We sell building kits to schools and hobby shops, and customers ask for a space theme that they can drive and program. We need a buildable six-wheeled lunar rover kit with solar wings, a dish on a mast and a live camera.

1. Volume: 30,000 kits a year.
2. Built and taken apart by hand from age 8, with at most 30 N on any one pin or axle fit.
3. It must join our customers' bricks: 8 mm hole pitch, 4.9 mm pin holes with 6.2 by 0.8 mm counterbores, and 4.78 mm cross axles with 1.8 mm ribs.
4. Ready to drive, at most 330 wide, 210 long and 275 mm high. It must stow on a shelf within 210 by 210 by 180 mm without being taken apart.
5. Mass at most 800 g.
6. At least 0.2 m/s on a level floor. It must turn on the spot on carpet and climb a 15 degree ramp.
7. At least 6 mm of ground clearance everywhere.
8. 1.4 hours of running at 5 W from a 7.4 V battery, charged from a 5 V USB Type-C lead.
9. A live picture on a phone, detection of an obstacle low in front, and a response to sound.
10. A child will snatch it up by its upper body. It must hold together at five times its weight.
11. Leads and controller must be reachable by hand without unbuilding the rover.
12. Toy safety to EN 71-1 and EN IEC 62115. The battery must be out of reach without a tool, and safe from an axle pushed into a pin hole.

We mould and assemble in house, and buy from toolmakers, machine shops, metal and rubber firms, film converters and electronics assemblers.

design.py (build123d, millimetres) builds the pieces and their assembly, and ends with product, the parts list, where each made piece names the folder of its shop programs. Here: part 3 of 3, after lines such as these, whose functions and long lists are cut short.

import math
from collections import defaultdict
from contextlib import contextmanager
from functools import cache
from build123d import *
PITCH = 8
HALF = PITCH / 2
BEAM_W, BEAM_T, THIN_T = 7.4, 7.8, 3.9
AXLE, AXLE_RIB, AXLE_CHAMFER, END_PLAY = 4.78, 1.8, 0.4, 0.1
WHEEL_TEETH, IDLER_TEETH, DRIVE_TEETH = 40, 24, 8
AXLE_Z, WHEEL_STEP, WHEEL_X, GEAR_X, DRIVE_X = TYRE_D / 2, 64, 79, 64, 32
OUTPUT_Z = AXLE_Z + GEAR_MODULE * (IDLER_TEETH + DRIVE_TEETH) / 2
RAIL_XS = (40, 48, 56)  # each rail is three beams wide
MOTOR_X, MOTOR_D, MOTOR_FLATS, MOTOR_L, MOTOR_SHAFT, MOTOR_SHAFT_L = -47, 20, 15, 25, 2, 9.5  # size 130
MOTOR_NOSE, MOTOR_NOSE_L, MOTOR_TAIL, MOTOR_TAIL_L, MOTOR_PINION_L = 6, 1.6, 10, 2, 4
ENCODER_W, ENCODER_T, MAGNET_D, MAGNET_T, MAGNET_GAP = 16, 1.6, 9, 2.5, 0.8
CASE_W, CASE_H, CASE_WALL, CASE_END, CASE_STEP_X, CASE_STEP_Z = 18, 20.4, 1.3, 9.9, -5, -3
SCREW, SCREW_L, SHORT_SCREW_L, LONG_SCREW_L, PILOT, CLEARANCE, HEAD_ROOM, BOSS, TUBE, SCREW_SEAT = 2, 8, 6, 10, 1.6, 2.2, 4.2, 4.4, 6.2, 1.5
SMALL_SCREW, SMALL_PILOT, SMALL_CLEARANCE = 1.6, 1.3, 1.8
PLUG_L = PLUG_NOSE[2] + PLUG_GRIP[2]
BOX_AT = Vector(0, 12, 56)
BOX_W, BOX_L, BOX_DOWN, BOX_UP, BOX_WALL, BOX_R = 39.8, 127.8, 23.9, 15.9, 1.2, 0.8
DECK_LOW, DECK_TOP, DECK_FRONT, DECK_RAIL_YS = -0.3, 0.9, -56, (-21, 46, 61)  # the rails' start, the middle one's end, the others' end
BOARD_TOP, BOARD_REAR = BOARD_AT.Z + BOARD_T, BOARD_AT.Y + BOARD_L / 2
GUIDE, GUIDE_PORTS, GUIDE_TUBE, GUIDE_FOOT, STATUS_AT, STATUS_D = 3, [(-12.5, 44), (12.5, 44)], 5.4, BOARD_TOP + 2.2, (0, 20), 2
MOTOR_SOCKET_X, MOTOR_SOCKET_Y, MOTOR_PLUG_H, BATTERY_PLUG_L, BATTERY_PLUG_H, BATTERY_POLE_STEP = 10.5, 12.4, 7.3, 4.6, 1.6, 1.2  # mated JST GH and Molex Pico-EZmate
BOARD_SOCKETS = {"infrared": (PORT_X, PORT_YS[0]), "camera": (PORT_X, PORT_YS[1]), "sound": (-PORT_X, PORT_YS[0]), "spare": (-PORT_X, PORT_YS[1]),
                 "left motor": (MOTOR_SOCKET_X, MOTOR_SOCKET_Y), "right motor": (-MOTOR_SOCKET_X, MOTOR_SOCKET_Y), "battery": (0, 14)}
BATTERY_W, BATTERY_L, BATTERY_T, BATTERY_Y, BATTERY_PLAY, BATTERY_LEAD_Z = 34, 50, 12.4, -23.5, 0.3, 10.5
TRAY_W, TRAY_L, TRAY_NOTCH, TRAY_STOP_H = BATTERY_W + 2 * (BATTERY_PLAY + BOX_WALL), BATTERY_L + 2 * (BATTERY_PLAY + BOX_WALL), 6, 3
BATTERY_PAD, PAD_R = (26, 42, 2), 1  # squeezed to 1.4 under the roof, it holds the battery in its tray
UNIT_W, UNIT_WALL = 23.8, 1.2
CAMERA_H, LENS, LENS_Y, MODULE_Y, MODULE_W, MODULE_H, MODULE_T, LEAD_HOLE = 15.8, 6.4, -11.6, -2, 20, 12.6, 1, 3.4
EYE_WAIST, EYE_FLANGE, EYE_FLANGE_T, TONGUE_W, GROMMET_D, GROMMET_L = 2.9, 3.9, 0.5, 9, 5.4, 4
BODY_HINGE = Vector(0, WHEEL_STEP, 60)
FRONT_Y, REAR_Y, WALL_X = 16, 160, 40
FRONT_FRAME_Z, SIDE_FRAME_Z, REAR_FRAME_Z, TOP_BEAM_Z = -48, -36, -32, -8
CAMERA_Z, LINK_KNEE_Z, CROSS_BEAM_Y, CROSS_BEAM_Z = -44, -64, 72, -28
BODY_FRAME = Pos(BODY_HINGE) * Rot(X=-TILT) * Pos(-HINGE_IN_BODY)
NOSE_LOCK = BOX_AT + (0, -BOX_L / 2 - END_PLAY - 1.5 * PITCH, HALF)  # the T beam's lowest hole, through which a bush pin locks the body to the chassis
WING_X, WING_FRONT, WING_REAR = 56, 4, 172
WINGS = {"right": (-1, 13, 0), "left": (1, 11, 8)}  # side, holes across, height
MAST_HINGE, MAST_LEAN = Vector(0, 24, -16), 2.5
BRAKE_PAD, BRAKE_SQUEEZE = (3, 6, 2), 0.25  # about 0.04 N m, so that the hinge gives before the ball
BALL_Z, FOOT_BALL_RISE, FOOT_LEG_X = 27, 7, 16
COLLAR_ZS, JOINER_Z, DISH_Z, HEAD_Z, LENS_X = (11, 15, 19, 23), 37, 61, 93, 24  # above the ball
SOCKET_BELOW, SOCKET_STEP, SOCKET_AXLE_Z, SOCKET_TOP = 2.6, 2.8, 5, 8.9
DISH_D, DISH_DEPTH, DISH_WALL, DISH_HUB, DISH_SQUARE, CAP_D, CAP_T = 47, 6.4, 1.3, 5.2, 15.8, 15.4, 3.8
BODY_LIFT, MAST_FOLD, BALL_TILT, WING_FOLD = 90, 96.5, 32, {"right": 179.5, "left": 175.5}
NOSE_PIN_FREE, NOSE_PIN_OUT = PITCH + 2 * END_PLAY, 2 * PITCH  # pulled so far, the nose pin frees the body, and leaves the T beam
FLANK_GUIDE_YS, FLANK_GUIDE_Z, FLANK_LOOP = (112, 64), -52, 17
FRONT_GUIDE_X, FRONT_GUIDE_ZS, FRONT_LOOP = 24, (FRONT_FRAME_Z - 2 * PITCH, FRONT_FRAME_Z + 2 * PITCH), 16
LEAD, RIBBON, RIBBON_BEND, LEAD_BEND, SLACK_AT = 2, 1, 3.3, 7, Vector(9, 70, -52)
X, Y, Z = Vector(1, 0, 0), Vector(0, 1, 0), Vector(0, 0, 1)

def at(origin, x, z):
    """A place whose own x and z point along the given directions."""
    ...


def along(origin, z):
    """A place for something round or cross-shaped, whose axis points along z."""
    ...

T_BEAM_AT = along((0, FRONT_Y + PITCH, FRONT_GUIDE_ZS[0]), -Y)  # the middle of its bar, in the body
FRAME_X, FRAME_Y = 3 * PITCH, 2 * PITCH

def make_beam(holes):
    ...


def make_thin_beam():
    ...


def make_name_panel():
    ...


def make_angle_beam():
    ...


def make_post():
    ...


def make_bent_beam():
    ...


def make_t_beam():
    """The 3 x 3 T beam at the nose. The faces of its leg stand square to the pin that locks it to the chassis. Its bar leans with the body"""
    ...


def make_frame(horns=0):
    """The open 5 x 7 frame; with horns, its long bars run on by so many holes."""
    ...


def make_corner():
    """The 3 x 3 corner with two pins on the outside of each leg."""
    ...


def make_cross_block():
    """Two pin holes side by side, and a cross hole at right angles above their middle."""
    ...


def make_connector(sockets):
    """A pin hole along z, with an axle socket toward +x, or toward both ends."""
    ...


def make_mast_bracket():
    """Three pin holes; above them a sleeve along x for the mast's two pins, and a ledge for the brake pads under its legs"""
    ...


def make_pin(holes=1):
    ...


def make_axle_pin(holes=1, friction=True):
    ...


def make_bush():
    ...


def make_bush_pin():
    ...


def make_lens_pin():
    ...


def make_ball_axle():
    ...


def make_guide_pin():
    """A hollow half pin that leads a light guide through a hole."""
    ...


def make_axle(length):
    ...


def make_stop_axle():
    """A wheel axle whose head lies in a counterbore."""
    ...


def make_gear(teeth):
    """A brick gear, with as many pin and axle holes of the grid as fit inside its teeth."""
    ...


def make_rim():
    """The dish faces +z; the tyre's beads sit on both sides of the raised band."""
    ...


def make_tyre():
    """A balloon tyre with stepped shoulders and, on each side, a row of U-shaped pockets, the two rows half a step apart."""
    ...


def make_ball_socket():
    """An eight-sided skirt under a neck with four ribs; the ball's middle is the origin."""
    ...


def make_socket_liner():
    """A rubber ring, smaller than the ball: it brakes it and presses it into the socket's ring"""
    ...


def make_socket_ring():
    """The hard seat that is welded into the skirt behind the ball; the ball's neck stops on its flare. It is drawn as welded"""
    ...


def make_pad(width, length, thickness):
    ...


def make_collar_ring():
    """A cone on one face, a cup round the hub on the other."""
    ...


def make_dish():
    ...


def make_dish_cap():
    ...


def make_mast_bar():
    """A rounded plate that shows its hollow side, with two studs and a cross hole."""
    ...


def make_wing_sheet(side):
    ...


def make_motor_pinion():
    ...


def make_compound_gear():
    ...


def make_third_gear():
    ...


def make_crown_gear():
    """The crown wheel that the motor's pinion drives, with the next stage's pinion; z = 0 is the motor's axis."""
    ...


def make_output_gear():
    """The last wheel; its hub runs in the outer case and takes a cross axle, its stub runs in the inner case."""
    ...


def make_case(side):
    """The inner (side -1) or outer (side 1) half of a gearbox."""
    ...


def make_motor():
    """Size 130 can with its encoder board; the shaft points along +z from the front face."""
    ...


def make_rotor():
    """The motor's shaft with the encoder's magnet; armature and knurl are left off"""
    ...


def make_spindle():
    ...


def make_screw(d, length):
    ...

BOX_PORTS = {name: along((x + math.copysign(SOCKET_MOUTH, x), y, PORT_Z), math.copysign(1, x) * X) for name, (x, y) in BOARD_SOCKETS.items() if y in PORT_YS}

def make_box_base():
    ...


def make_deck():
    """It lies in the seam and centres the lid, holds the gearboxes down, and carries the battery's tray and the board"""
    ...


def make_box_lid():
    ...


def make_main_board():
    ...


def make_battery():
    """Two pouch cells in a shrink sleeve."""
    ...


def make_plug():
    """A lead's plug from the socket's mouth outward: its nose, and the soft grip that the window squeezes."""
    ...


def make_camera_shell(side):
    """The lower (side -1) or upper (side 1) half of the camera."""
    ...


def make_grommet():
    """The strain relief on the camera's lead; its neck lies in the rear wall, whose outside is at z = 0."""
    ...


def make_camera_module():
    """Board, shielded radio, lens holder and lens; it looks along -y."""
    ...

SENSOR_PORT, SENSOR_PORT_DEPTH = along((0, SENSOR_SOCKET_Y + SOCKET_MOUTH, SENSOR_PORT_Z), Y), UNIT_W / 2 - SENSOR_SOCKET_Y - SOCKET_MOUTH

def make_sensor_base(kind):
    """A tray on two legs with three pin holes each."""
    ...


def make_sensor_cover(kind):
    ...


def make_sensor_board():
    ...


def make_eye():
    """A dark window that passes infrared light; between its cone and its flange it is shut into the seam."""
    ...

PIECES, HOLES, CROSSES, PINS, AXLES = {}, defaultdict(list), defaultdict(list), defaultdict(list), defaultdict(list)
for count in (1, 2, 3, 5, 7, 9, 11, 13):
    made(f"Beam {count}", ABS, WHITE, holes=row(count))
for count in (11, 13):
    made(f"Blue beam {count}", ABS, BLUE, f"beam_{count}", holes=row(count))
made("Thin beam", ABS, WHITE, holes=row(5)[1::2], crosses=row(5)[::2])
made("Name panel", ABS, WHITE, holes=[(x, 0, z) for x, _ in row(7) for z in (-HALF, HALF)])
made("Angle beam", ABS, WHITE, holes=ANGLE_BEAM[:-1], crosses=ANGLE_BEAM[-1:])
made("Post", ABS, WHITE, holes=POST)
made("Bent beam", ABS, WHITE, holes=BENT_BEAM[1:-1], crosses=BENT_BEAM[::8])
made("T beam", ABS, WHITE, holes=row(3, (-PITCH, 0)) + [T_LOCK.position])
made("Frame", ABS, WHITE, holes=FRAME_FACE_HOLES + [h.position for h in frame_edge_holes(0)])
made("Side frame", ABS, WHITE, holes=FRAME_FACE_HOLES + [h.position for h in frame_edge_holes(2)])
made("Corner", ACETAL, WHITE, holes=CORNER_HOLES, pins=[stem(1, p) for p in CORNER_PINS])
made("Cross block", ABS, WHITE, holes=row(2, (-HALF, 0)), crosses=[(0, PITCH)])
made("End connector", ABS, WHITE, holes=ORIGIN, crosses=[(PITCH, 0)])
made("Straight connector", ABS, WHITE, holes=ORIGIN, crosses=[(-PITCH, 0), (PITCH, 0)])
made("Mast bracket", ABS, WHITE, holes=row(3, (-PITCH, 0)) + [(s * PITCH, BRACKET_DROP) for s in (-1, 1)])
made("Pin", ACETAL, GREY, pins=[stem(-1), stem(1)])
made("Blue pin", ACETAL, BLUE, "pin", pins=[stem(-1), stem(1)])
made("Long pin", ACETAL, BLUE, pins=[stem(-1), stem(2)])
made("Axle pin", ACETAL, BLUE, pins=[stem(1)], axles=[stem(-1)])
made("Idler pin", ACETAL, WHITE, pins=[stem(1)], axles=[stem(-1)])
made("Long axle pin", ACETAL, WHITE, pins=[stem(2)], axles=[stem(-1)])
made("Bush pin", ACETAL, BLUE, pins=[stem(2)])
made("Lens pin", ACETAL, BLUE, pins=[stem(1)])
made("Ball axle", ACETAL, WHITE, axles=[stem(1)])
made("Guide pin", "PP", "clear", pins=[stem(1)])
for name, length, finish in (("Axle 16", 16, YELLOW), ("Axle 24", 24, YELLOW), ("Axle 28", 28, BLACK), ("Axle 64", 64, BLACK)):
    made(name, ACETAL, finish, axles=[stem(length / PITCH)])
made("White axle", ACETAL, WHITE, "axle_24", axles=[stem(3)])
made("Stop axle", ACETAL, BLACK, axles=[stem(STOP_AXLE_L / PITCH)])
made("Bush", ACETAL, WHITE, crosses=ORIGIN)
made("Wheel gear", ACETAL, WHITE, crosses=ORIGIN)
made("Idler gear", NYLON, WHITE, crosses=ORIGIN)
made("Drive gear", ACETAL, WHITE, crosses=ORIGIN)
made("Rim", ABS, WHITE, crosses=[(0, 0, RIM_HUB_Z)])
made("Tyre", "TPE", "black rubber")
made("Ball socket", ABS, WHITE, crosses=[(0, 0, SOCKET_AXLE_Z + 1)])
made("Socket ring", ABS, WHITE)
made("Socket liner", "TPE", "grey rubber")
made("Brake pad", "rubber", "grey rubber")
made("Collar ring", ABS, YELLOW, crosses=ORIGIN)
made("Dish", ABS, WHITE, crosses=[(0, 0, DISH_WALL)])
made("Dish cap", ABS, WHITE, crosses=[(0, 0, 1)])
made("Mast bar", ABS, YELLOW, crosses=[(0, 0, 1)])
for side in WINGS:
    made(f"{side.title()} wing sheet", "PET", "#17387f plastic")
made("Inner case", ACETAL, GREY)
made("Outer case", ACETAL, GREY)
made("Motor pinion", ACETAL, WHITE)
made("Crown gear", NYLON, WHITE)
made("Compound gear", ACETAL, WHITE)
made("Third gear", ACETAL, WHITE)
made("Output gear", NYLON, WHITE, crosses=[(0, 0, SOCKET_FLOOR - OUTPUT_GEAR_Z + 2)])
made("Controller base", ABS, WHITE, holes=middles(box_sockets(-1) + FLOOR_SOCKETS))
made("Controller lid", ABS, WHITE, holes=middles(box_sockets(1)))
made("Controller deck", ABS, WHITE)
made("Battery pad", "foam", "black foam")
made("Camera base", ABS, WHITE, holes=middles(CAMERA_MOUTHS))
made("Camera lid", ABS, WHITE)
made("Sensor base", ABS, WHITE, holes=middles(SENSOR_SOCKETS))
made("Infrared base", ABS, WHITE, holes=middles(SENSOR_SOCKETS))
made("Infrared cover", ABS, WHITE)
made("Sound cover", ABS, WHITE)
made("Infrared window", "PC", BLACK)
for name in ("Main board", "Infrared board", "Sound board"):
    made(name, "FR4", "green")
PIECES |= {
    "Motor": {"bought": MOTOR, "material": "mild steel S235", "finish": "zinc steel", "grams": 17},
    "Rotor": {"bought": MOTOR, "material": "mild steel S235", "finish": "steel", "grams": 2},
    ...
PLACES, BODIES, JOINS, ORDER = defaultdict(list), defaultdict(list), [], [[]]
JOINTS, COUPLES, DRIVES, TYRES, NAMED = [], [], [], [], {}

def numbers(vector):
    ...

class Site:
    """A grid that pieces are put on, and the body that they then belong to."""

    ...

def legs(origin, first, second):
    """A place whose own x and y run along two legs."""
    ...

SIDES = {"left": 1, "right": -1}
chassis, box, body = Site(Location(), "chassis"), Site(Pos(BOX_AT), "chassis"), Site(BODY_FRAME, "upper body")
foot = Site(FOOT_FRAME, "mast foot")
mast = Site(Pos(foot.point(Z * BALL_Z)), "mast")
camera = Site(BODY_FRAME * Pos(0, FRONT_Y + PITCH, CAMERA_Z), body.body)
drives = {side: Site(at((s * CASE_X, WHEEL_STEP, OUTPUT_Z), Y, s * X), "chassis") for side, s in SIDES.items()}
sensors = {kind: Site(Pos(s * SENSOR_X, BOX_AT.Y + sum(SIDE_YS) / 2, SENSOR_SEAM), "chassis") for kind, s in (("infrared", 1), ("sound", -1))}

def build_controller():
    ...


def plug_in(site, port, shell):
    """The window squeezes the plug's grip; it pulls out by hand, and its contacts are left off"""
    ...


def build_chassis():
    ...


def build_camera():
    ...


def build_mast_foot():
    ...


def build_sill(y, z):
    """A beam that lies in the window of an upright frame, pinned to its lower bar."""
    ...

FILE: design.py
def build_front_wall():
    behind, (low, high), edge = FRONT_Y + HALF, FRONT_GUIDE_ZS, FRAME_X + HALF
    body.put("Frame", at((0, FRONT_Y, FRONT_FRAME_Z), X, Y))
    build_sill(FRONT_Y, FRONT_FRAME_Z)
    body.pins("Long pin", [(s * PITCH, behind, low) for s in (-1, 1)], Y)
    NAMED["rest"] = body.put("T beam", T_BEAM_AT, Y)
    with body.group("camera", Y):
        build_camera()
    body.pins("Long pin", [(s * 2 * PITCH, FRONT_Y, high + HALF) for s in (-1, 0, 1)], Z)
    body.put("Name panel", Pos(-FRAME_X, FRONT_Y, (high + TOP_BEAM_Z) / 2), Z)
    body.pins("Long pin", [(x, FRONT_Y, TOP_BEAM_Z - HALF) for x in (-FRAME_X, -PITCH, PITCH, FRAME_X)], -Z, Z)  # four, to hold when this beam alone is grabbed in the middle; its ends still need a tie
    NAMED["top beam"] = body.beam(11, (-WALL_X, FRONT_Y, TOP_BEAM_Z), X, Z, Z)
    body.pins("Blue pin", [(s * PITCH, behind, high) for s in (-1, 1)], Y)
    with body.group("mast foot", Y):
        build_mast_foot()
    body.pins("Guide pin", [(s * FRONT_GUIDE_X, FRONT_Y - HALF, z) for s in (-1, 1) for z in FRONT_GUIDE_ZS], Y, -Y)
    for s in (-1, 1):
        body.pins("Long pin", [(s * edge, FRONT_Y, FRONT_FRAME_Z - k * PITCH) for k in (0, 1)], s * X)
        body.beam(7, (s * (edge + HALF), FRONT_Y, low), Z, X, s * X)
        body.pins("Long pin", [(s * (edge + PITCH), FRONT_Y, TOP_BEAM_Z - k * PITCH) for k in ((1,) if s > 0 else (1, 2))], s * X)


def build_rear_wall():
    edge, aerials = FRAME_X + HALF, (-2 * PITCH, 0, 2 * PITCH)
    NAMED["rear frame"] = body.put("Frame", at((0, REAR_Y, REAR_FRAME_Z), X, Y))
    build_sill(REAR_Y, REAR_FRAME_Z)
    body.pins("Axle pin", [(x, REAR_Y, TOP_BEAM_Z - HALF) for x in aerials], -Z, Z)
    body.put("Bush", [Pos(x, REAR_Y, TOP_BEAM_Z) for x in aerials], Z)
    for s in SIDES.values():
        body.pins("Pin", [(s * edge, REAR_Y, REAR_FRAME_Z - k * PITCH) for k in (0, 1)], s * X)
        body.put("Bent beam", legs((s * (edge + HALF), REAR_Y, LINK_KNEE_Z), -Z, -Y), s * X)
        body.pins("Pin", [(s * (edge + PITCH), REAR_Y, REAR_FRAME_Z - k * PITCH) for k in (2, 3)], s * X)
        body.pins("Axle 24", [(s * edge, REAR_Y, TOP_BEAM_Z - PITCH)], s * X)
    body.pins("Long pin", [(-edge - PITCH, REAR_Y, TOP_BEAM_Z - 2 * PITCH)], -X)


def build_side_wall(s):
    x, out, middle = s * WALL_X, s * X, (FRONT_Y + REAR_Y) / 2
    body.put("Side frame", at((x, middle, SIDE_FRAME_Z), Y, X))
    way_in = [Z * (PITCH + 1), out * 20]
    body.pins("Pin", [(x, middle + k * PITCH, SIDE_FRAME_Z - FRAME_Y + HALF) for k in (-2, 2)], Z, way_in)
    body.beam(5, (x, middle - 2 * PITCH, SIDE_FRAME_Z - PITCH), Y, Z, way_in)
    body.pins("Guide pin", [(x + s * HALF, y, FLANK_GUIDE_Z) for y in FLANK_GUIDE_YS], -out, out)
    for end in (-1, 1):  # front and rear
        for up in (-1, 1):  # lower and upper row
            on = lambda y, z: Vector(x, middle + end * y * PITCH, SIDE_FRAME_Z + up * z * PITCH)  # in holes from the frame's middle
            inward = [-up * Z * (PITCH + END_PLAY), out * 20]
            body.pins("Pin", [on(y, 1.5) for y in (4, 5)], -up * Z, inward)
            body.beam(5, on(4, 1), end * Y, Z, inward)
            body.pins("Pin", [on(7, 1.5)], up * Z)
            body.beam(1, on(7, 2), Y, Z, up * Z)
            body.pins("Axle pin", [on(8, 1.5)], -up * Z, up * Z)
            body.put("Cross block", legs(on(9, 2), Z, -end * Y), up * Z)


def build_body():
    build_front_wall()
    with body.group("left wall", X):
        build_side_wall(1)
    with body.group("rear wall", [-X * 26, Y * 40]):
        build_rear_wall()
    with body.group("right wall", -X):
        build_side_wall(-1)
    for s in (-1, 1):
        body.pins("Pin", [(s * WALL_X, CROSS_BEAM_Y - HALF, CROSS_BEAM_Z)], Y, [Y * 9, s * X * 20])
    NAMED["cross beam"] = body.beam(11, (-WALL_X, CROSS_BEAM_Y, CROSS_BEAM_Z), X, Y, [Y * 9, X * 100])
    body.pins("Axle pin", [(WALL_X + HALF, REAR_Y, TOP_BEAM_Z - 2 * PITCH)], -X, X)
    for s, _, height in WINGS.values():
        body.put("Angle beam", [legs((s * (WALL_X + PITCH), y, height - PITCH), -Z, way) for y, way in ((FRONT_Y, -Y), (REAR_Y, Y))], s * X)
    body.pins("Axle 24", [(FRAME_X + HALF, FRONT_Y, TOP_BEAM_Z - 2 * PITCH)], X)


def build_mast():
    dish_y, head_y = -HALF - END_PLAY, -PITCH - HALF
    # the factory shuts the ball into its socket; the buyer pushes its axle into the foot
    socket = mast.put("Ball socket", Location())
    liner = NAMED["liner"] = mast.put("Socket liner", Location(), -Z)
    NAMED["ball"], = foot.pins("Ball axle", [Z * (BALL_Z - FOOT_BALL_RISE)], -Z)
    JOINS.extend([[liner, socket, "press"], [mast.put("Socket ring", Location(), -Z), socket, "weld"]])  # welded by ultrasound
    mast.put("Axle 28", Pos(Z=SOCKET_AXLE_Z), Z)
    for k, z in enumerate(COLLAR_ZS):  # in pairs, cone to cone
        NAMED["collar"] = mast.put("Collar ring", along((0, 0, z), Z if k % 2 else -Z), Z)
    for z, axle in ((JOINER_Z, "Axle 16"), (DISH_Z, "White axle")):
        mast.put("Straight connector", at((0, 0, z), Z, Y), Z)
        mast.put(axle, Pos(Z=z + HALF), Z)
    mast.put("Bush", Pos(Z=(DISH_Z + HEAD_Z) / 2), Z)
    mast.put("End connector", at((0, 0, HEAD_Z), -Z, Y), Z)
    mast.pins("Axle pin", [(0, -HALF, DISH_Z)], Y, -Y)
    mast.put("Dish", along((0, dish_y, DISH_Z), -Y), -Y)
    mast.put("Dish cap", along((0, dish_y - DISH_HUB, DISH_Z), -Y), -Y)
    with mast.group("mast head", -Y):
        mast.beam(7, (-LENS_X, -PITCH, HEAD_Z), X, Y)
        mast.pins("Long axle pin", [(0, head_y, HEAD_Z)], Y, -Y)
        mast.pins("Lens pin", [(s * LENS_X, head_y, HEAD_Z) for s in (-1, 1)], Y, -Y)
        mast.put("Mast bar", along((0, head_y - END_PLAY, HEAD_Z), -Y), -Y)


def build_wing(side):
    s, count, z = WINGS[side]
    wing = Site(BODY_FRAME, f"{side} wing")
    edges = {s * (WING_X + PITCH): s * X, s * (WING_X + (count - 1) * PITCH): -s * X}  # each side beam, and the way into the wing
    first = 11 if s < 0 else 9  # holes in the front part of a side beam
    splice = WING_FRONT + (9 if s < 0 else 8) * PITCH  # the beam that joins both parts
    frame = [wing.put(f"Blue beam {count}", at((s * WING_X, WING_FRONT, z), s * X, Y))]
    for x, inward in edges.items():
        inside, over = Vector(x, 0, z) + inward * PITCH, [inward * 9, Z * 20]
        wing.put("Corner", legs(inside + Y * (WING_FRONT + PITCH), inward, Y), [Y * 9, Z * 20])
        frame.append(wing.beam(first, (x, WING_FRONT + PITCH, z), Y, X, -inward))
        wing.pins("Blue pin", [inside - inward * HALF + Y * splice], inward, over)
        wing.beam(5, inside + Y * splice, Y, X, over)
        wing.pins("Blue pin", [inside - inward * HALF + Y * (splice + 4 * PITCH)], -inward)
        frame.append(wing.beam(20 - first, (x, WING_REAR - PITCH, z), -Y, X, -inward))
        wing.put("Corner", legs(inside + Y * (WING_REAR - PITCH), inward, -Y), over)
    frame.append(wing.beam(count, (s * WING_X, WING_REAR, z), s * X, Y, Y))
    for up in (1, -1):
        sheet = NAMED[side, "sheet", up] = wing.put(f"{side.title()} wing sheet", at((sum(edges) / 2, (WING_FRONT + WING_REAR) / 2, z + up * BEAM_W / 2), X, up * Z), up * Z)
        JOINS.extend([sheet, beam, "glue"] for beam in frame)
    for y, way in ((WING_REAR, -Y), (WING_FRONT, Y)):
        body.pins("Axle pin", [Vector(s * WING_X, y, z) + way * HALF], -way, [way * 9, -s * X * 20])
        body.put("Cross block", legs(Vector(s * WING_X, y, z - PITCH) + way * PITCH, Y, Z), [way * 9, -s * X * 20])


def build_rover():
    build_controller()
    wheels = build_chassis()
    with chassis.group("upper body", Z, 100):
        build_body()
    NAMED["nose pin"], = chassis.pins("Bush pin", [NOSE_LOCK - Y * HALF], Y, -Y, body="nose pin")
    for side, s in SIDES.items():
        chassis.pins("Bush pin", [BODY_HINGE + s * (RAIL_XS[0] + HALF) * X], -s * X, s * X)
    plug_in(box, BOX_PORTS["camera"], NAMED["lid"])
    with foot.group("mast", Z):
        build_mast()
    for side, (s, _, z) in WINGS.items():
        with body.group(f"{side} wing", s * X):
            build_wing(side)
        NAMED[side, "wing rest"], _ = body.pins("Bush pin", [(s * (WING_X + HALF), y, z - PITCH) for y in (FRONT_Y - PITCH, REAR_Y + PITCH)], -s * X, s * X, 120)
    for side, s in SIDES.items():
        for wheel, y in wheels[side].items():
            place = along((s * WHEEL_X, y, AXLE_Z), s * X)
            with chassis.group(wheel, s * X):
                rim, tyre = chassis.put("Rim", place, body=wheel), chassis.put("Tyre", place, s * X, body=wheel)
            JOINS.append([tyre, rim, "press"])  # stretched over the rim, its beads against the band
            TYRES.append([wheel, tyre])


def light_guide(s):
    """From its lamp up through the lid, out and in again through the flank, and round beside the camera."""
    (rear, ahead), z, (low, high), out = FLANK_GUIDE_YS, FLANK_GUIDE_Z, FRONT_GUIDE_ZS, s * X
    inner, outer, x, face = s * (WALL_X - HALF - 1), s * (WALL_X + HALF), s * FRONT_GUIDE_X, FRONT_Y - HALF
    port_x, port_y = GUIDE_PORTS[s > 0]
    way = box.via(((port_x, port_y, GUIDE_FOOT), Z), ((port_x, port_y, BOX_UP + 1), Z), ((port_x, port_y - 14, BOX_UP + 15), -Y))
    way += body.via(((inner, rear, z), out), ((outer, rear, z), out), ((outer + s * FLANK_LOOP, (rear + ahead) / 2, z), -Y), ((outer, ahead, z), -out), ((inner, ahead, z), -out),
                    ((x - s * 2, ahead - 14, z - 3), (0, -3, -1)), ((x, face + PITCH + 2, low), -Y), ((x, face, low), -Y), ((x, face - FRONT_LOOP, (low + high) / 2), Z),
                    ((x, face, high), Y), ((x, face + PITCH, high), Y))
    return {"d": GUIDE, "finish": "clear", "through": way}


def into_port(name, come):
    """The last bend of a lead that runs along the controller's flank into its plug"""
    out = BOX_PORTS[name].z_axis.direction
    tail = BOX_PORTS[name].position + out * PLUG_L
    return box.via((tail + (out - come) * LEAD_BEND, come), (tail, -out))


def leads():
    """The leads of camera, sensors, motors and battery"""
    gap = (OUTPUT_Z + CASE_H / 2 - BOX_AT.Z + DECK_LOW) / 2  # between gearboxes and deck
    encoder_y = WHEEL_STEP - BOX_AT.Y + MOTOR_X - MOTOR_L - MOTOR_TAIL_L - ENCODER_T + RIBBON / 2
    # one loose turn in the camera's lead lets the body tip up
    slack = [(SLACK_AT + side * LEAD_BEND + Z * (2 - k) * LEAD * 0.6, side.cross(Z)) for k, side in enumerate((-X, Y, X, -Y, -X))]
    ways = [(LEAD, "white plastic", camera.via(((0, MODULE_Y + 3, 0), Y), ((0, UNIT_W / 2 + GROMMET_L, 0), Y)) + body.via(*slack, ((4, 100, -54), Y))
             + box.via(((BOX_W / 2 + 4, BOARD_SOCKETS["camera"][1], BOX_UP + 4), X)) + into_port("camera", -Z))]
    for kind, unit in sensors.items():
        way = unit.via((SENSOR_PORT.position + Y * PLUG_L, Y)) + into_port(kind, Y)
        for core in (-1.5, -0.5, 0.5, 1.5):  # a flat lead of four cores
            ways.append((RIBBON, "white plastic", [[on, numbers(Vector(p) + Vector(v).cross(Z) * core * (RIBBON + END_PLAY)), v] for on, p, v in way]))
    top, r = BOARD_TOP + MOTOR_PLUG_H, RIBBON_BEND
    for side in SIDES:
        middle, y = BOARD_SOCKETS[f"{side} motor"]
        for x, finish in ((middle + 3.1, "red plastic"), (middle + 1.9, "black plastic"), (middle - 1.2, "grey plastic")):  # the motor's two cores, the encoder's ribbon
            ways.append((RIBBON, finish, box.via(((x, encoder_y, gap - r), Z), ((x, encoder_y + r, gap), Y), ((x, y - 3 * r, gap), Y), ((x, y - 2 * r, gap + r), Z),
                                                 ((x, y - 2 * r, top), Z), ((x, y - r, top + r), Y), ((x, y, top), -Z))))
    middle, y = BOARD_SOCKETS["battery"]
    for pole, colour in enumerate(("red", "black", "blue", "white")):  # plus, minus, centre tap, thermistor
        x = middle + (pole - 1.5) * BATTERY_POLE_STEP
        ways.append((RIBBON, f"{colour} plastic", box.via(((x, BATTERY_Y + BATTERY_L / 2, BATTERY_LEAD_Z), Y), ((x, BATTERY_Y + TRAY_L / 2, BATTERY_LEAD_Z), Y),
                                                          ((x, y - BATTERY_PLUG_L / 2, BOARD_TOP + BATTERY_PLUG_H / 2), Y))))
    return [{"d": d, "finish": finish, "through": way} for d, finish, way in ways]


def placed(table):
    """Every copy's points or stems from a table, in the product's frame."""
    spot = lambda place, p: (place * Pos(Vector(p))).position
    for piece, items in table.items():
        for k, place in enumerate(PLACES[piece]):
            for item in items:
                yield f"{piece}-{k + 1}", [spot(place, p) for p in item] if table in (PINS, AXLES) else spot(place, item)


def brick_joins():
    """A pin snaps into the last hole on it and its ridges are tight in the one before; an axle is pinched in each cross hole."""
    found = {}
    for stems, seats in ((PINS, HOLES), (AXLES, CROSSES)):
        points = [(name, tuple(p)) for name, p in placed(seats)]
        for name, (root, tip) in placed(stems):
            root, tip = tuple(root), tuple(tip)
            for seat, p in points:
                if math.dist(root, p) + math.dist(p, tip) < math.dist(root, tip) + 0.01 and found.get((name, seat)) != "snap":
                    found[name, seat] = "snap" if stems is PINS and math.dist(p, tip) < HALF + 0.3 else "press"
    return [[a, b, how] for (a, b), how in found.items() if a != NAMED["nose pin"]]  # the nose pin slides on a joint of its own


def copies(piece, shape):
    return [place * shape for place in PLACES[piece]]


if __name__ == "__main__":
    build_rover()
    beam_11, beam_13, pin, axle_24 = make_beam(11), make_beam(13), make_pin(), make_axle(24)
    assembly = Compound(children=[
        *copies("Beam 1", make_beam(1)),  # Beam 1
        *copies("Beam 2", make_beam(2)),  # Beam 2
        *copies("Beam 3", make_beam(3)),  # Beam 3
        *copies("Beam 5", make_beam(5)),  # Beam 5
        *copies("Beam 7", make_beam(7)),  # Beam 7
        *copies("Beam 9", make_beam(9)),  # Beam 9
        *copies("Beam 11", beam_11),  # Beam 11
        *copies("Beam 13", beam_13),  # Beam 13
        *copies("Blue beam 11", beam_11),  # Blue beam 11
        *copies("Blue beam 13", beam_13),  # Blue beam 13
        *copies("Thin beam", make_thin_beam()),  # Thin beam
        *copies("Name panel", make_name_panel()),  # Name panel
        *copies("Angle beam", make_angle_beam()),  # Angle beam

        *copies("Post", make_post()),  # Post
        *copies("Bent beam", make_bent_beam()),  # Bent beam
        *copies("T beam", make_t_beam()),  # T beam
        *copies("Frame", make_frame()),  # Frame
        *copies("Side frame", make_frame(horns=2)),  # Side frame
        *copies("Corner", make_corner()),  # Corner
        *copies("Cross block", make_cross_block()),  # Cross block
        *copies("End connector", make_connector(1)),  # End connector
        *copies("Straight connector", make_connector(2)),  # Straight connector
        *copies("Mast bracket", make_mast_bracket()),  # Mast bracket
        *copies("Pin", pin),  # Pin
        *copies("Blue pin", pin),  # Blue pin
        *copies("Long pin", make_pin(2)),  # Long pin
        *copies("Axle pin", make_axle_pin()),  # Axle pin
        *copies("Idler pin", make_axle_pin(friction=False)),  # Idler pin
        *copies("Long axle pin", make_axle_pin(2)),  # Long axle pin
        *copies("Bush pin", make_bush_pin()),  # Bush pin
        *copies("Lens pin", make_lens_pin()),  # Lens pin
        *copies("Ball axle", make_ball_axle()),  # Ball axle
        *copies("Guide pin", make_guide_pin()),  # Guide pin
        *copies("Axle 16", make_axle(16)),  # Axle 16
        *copies("Axle 24", axle_24),  # Axle 24
        *copies("White axle", axle_24),  # White axle
        *copies("Axle 28", make_axle(28)),  # Axle 28
        *copies("Axle 64", make_axle(64)),  # Axle 64
        *copies("Stop axle", make_stop_axle()),  # Stop axle
        *copies("Bush", make_bush()),  # Bush
        *copies("Wheel gear", make_gear(WHEEL_TEETH)),  # Wheel gear
        *copies("Idler gear", make_gear(IDLER_TEETH)),  # Idler gear
        *copies("Drive gear", make_gear(DRIVE_TEETH)),  # Drive gear
        *copies("Rim", make_rim()),  # Rim
        *copies("Tyre", make_tyre()),  # Tyre
        *copies("Ball socket", make_ball_socket()),  # Ball socket
        *copies("Socket ring", make_socket_ring()),  # Socket ring
        *copies("Socket liner", make_socket_liner()),  # Socket liner
        *copies("Brake pad", make_pad(*BRAKE_PAD)),  # Brake pad
        *copies("Collar ring", make_collar_ring()),  # Collar ring
        *copies("Dish", make_dish()),  # Dish
        *copies("Dish cap", make_dish_cap()),  # Dish cap
        *copies("Mast bar", make_mast_bar()),  # Mast bar
        *copies("Right wing sheet", make_wing_sheet("right")),  # Right wing sheet
        *copies("Left wing sheet", make_wing_sheet("left")),  # Left wing sheet
        *copies("Inner case", make_case(-1)),  # Inner case
        *copies("Outer case", make_case(1)),  # Outer case
        *copies("Motor", make_motor()),  # Motor
        *copies("Rotor", make_rotor()),  # Rotor
        *copies("Motor pinion", make_motor_pinion()),  # Motor pinion
        *copies("Crown gear", make_crown_gear()),  # Crown gear
        *copies("Compound gear", make_compound_gear()),  # Compound gear
        *copies("Third gear", make_third_gear()),  # Third gear
        *copies("Output gear", make_output_gear()),  # Output gear
        *copies("Spindle", make_spindle()),  # Spindle
        *copies("Controller base", make_box_base()),  # Controller base
        *copies("Controller deck", make_deck()),  # Controller deck
        *copies("Controller lid", make_box_lid()),  # Controller lid
        *copies("Main board", make_main_board()),  # Main board
        *copies("Battery", make_battery()),  # Battery
        *copies("Battery pad", make_pad(*BATTERY_PAD)),  # Battery pad
        *copies("Camera base", make_camera_shell(-1)),  # Camera base
        *copies("Camera lid", make_camera_shell(1)),  # Camera lid
        *copies("Camera module", make_camera_module()),  # Camera module
        *copies("Sensor base", make_sensor_base("sound")),  # Sensor base
        *copies("Infrared base", make_sensor_base("infrared")),  # Infrared base
        *copies("Infrared cover", make_sensor_cover("infrared")),  # Infrared cover
        *copies("Sound cover", make_sensor_cover("sound")),  # Sound cover
        *copies("Infrared board", make_sensor_board()),  # Infrared board
        *copies("Sound board", make_sensor_board()),  # Sound board
        *copies("Infrared window", make_eye()),  # Infrared window
        *copies("Plug", make_plug()),  # Plug
        *copies("Grommet", make_grommet()),  # Grommet
        *copies("Screw", make_screw(SCREW, SCREW_L)),  # Screw
        *copies("Long screw", make_screw(SCREW, LONG_SCREW_L)),  # Long screw
        *copies("Short screw", make_screw(SCREW, SHORT_SCREW_L)),  # Short screw
        *copies("Small screw", make_screw(SMALL_SCREW, SHORT_SCREW_L)),  # Small screw
    ])

    # Three bush pins fix the body to the chassis. The one at the nose takes the weight across its axis, and its bead keeps it in until a hand pulls it.
    JOINTS.append({"name": "nose pin", "type": "slide", "on": body.body, "moves": "nose pin", "at": numbers(NOSE_LOCK), "axis": [0, -1, 0],
                   "range": [0, NOSE_PIN_OUT], "comes_out": True, "holds_by": [NAMED["nose pin"], NAMED["rest"]]})
    # The unlocked body and the wings are swung by hand and lie on a stop at either end; the drag of their friction pins isn't counted on
    chassis.hinge("body lift", "chassis", BODY_HINGE, -X, body.body, range=[0, BODY_LIFT], after={"nose pin": NOSE_PIN_FREE}, holds_by=[NAMED["nose pin"], NAMED["nose"]])
    body.hinge("mast fold", body.body, MAST_HINGE, -X, foot.body, range=[0, MAST_FOLD], holds_by=[NAMED["brake"], NAMED["mast leg"]])
    JOINTS.append({"name": "mast ball", "type": "ball", "on": foot.body, "moves": mast.body, "at": numbers(mast.frame.position), "axis": [0, 0, 1],
                   "range": {"tilt": [-BALL_TILT, BALL_TILT], "lean": [-BALL_TILT, BALL_TILT], "turn": [-180, 180]}, "holds_by": [NAMED["ball"], NAMED["liner"]]})
    stops = [("nose pin", 0, NAMED["nose pin"], NAMED["rest"]), ("body lift", 0, NAMED["rest"], NAMED["nose"]), ("body lift", BODY_LIFT, NAMED["rear frame"], NAMED["base"]),
             ("mast fold", 0, NAMED["mast leg"], NAMED["top beam"]), ("mast fold", MAST_FOLD, NAMED["collar"], NAMED["cross beam"])]
    folded, under = {"mast fold": MAST_FOLD, "mast ball.turn": 180}, NAMED["top beam"]  # the mast lies face down under the wings
    for side, (s, _, z) in WINGS.items():
        body.hinge(f"{side} wing", body.body, (s * WING_X, WING_FRONT, z), -s * Y, range=[0, WING_FOLD[side]], after=dict(folded), holds_by="hand")
        stops += [(f"{side} wing", 0, NAMED[side, "sheet", -1], NAMED[side, "wing rest"]), (f"{side} wing", WING_FOLD[side], NAMED[side, "sheet", 1], under)]
        folded[f"{side} wing"], under = WING_FOLD[side], NAMED[side, "sheet", -1]

    product = {
        "name": "Six-wheeled lunar rover kit with camera",
        "yearly": 30000,
        "pieces": PIECES,
        "bodies": dict(BODIES),
        "joins": JOINS + brick_joins(),
        "joints": JOINTS,
        "stops": [{"joint": joint, "at": angle, "between": pair} for joint, angle, *pair in stops],
        "couples": COUPLES,
        "drives": DRIVES,
        "rolls": {"along": [0, -1, 0], "wheels": TYRES},
        # Rails: VM 7.4 V, 1.2 A at most, from the battery at BT1 (protection board, 1.5 A resettable fuse F1, transistor Q1 that the slide switch turns on);
        #   +3V3, 250 mA, from step-down converter U3. The switch cuts both, and with them the drives; there is no other stop button.
        # Charging: USB Type-C receptacle J2, 5 V 1 A, to charger U4, which gives the cells 0.6 A up to 4.2 V each, balances them, and stops on their thermistor and its timer.
        # Left and right motor: driver U2 on VM, which has its own dead time and chops each motor at 0.5 A over shunts R5 and R6; two cores each,
        #   through resettable fuses F2 and F3, to J3 and J4; no brake. Controller U1 stops a motor whose encoder stands still.
        # Left and right encoder: +3V3, two channels each to U1, four cores to the same plugs; these four are drawn as one
        # The four ports are alike: 3.3 V through the 0.5 A resettable fuse F4, ground, one output and one input of U1.
        #   Camera: 180 mA and a serial line, lead to J6. Infrared sensor: 17 mA, lead to J5. Sound sensor: 1 mA, lead to J7.
        # Light guides: lamps D2 and D3 on VM, 10 mA each, switched by Q2; D5 lights the left one while it charges. They are listed among the cables
        "cables": [light_guide(s) for s in SIDES.values()] + leads(),
        "order": ORDER[0],
        "show": [
            {"light": True, "move": {"roll": 200, "mast ball.turn": -50}, "seconds": 1.4},
            {"move": {"roll": 280, "mast ball.turn": 180}, "seconds": 0.8},
            {"move": {"mast fold": MAST_FOLD}, "seconds": 0.5},
            {"move": {"right wing": WING_FOLD["right"]}, "seconds": 0.6},
            {"move": {"left wing": WING_FOLD["left"]}, "seconds": 0.6},
            {"move": {"nose pin": NOSE_PIN_FREE}, "seconds": 0.2},
            {"move": {"body lift": 30}, "seconds": 0.4},
            {"move": {"body lift": 0}, "seconds": 0.4},
            {"move": {"nose pin": 0}, "seconds": 0.2},
            {"move": {"roll": 180, "left wing": 0}, "seconds": 0.6},
            {"move": {"roll": 80, "right wing": 0}, "seconds": 0.6},
            {"move": {"roll": 0, "mast fold": 0}, "seconds": 0.5},
            {"move": {"mast ball.turn": 0}, "seconds": 0.5},
        ],
        "spec": {"size": [296, 185, 247], "grams": 700, "volts": 7.4, "watts": 5, "run_hours": 1.4},
    }
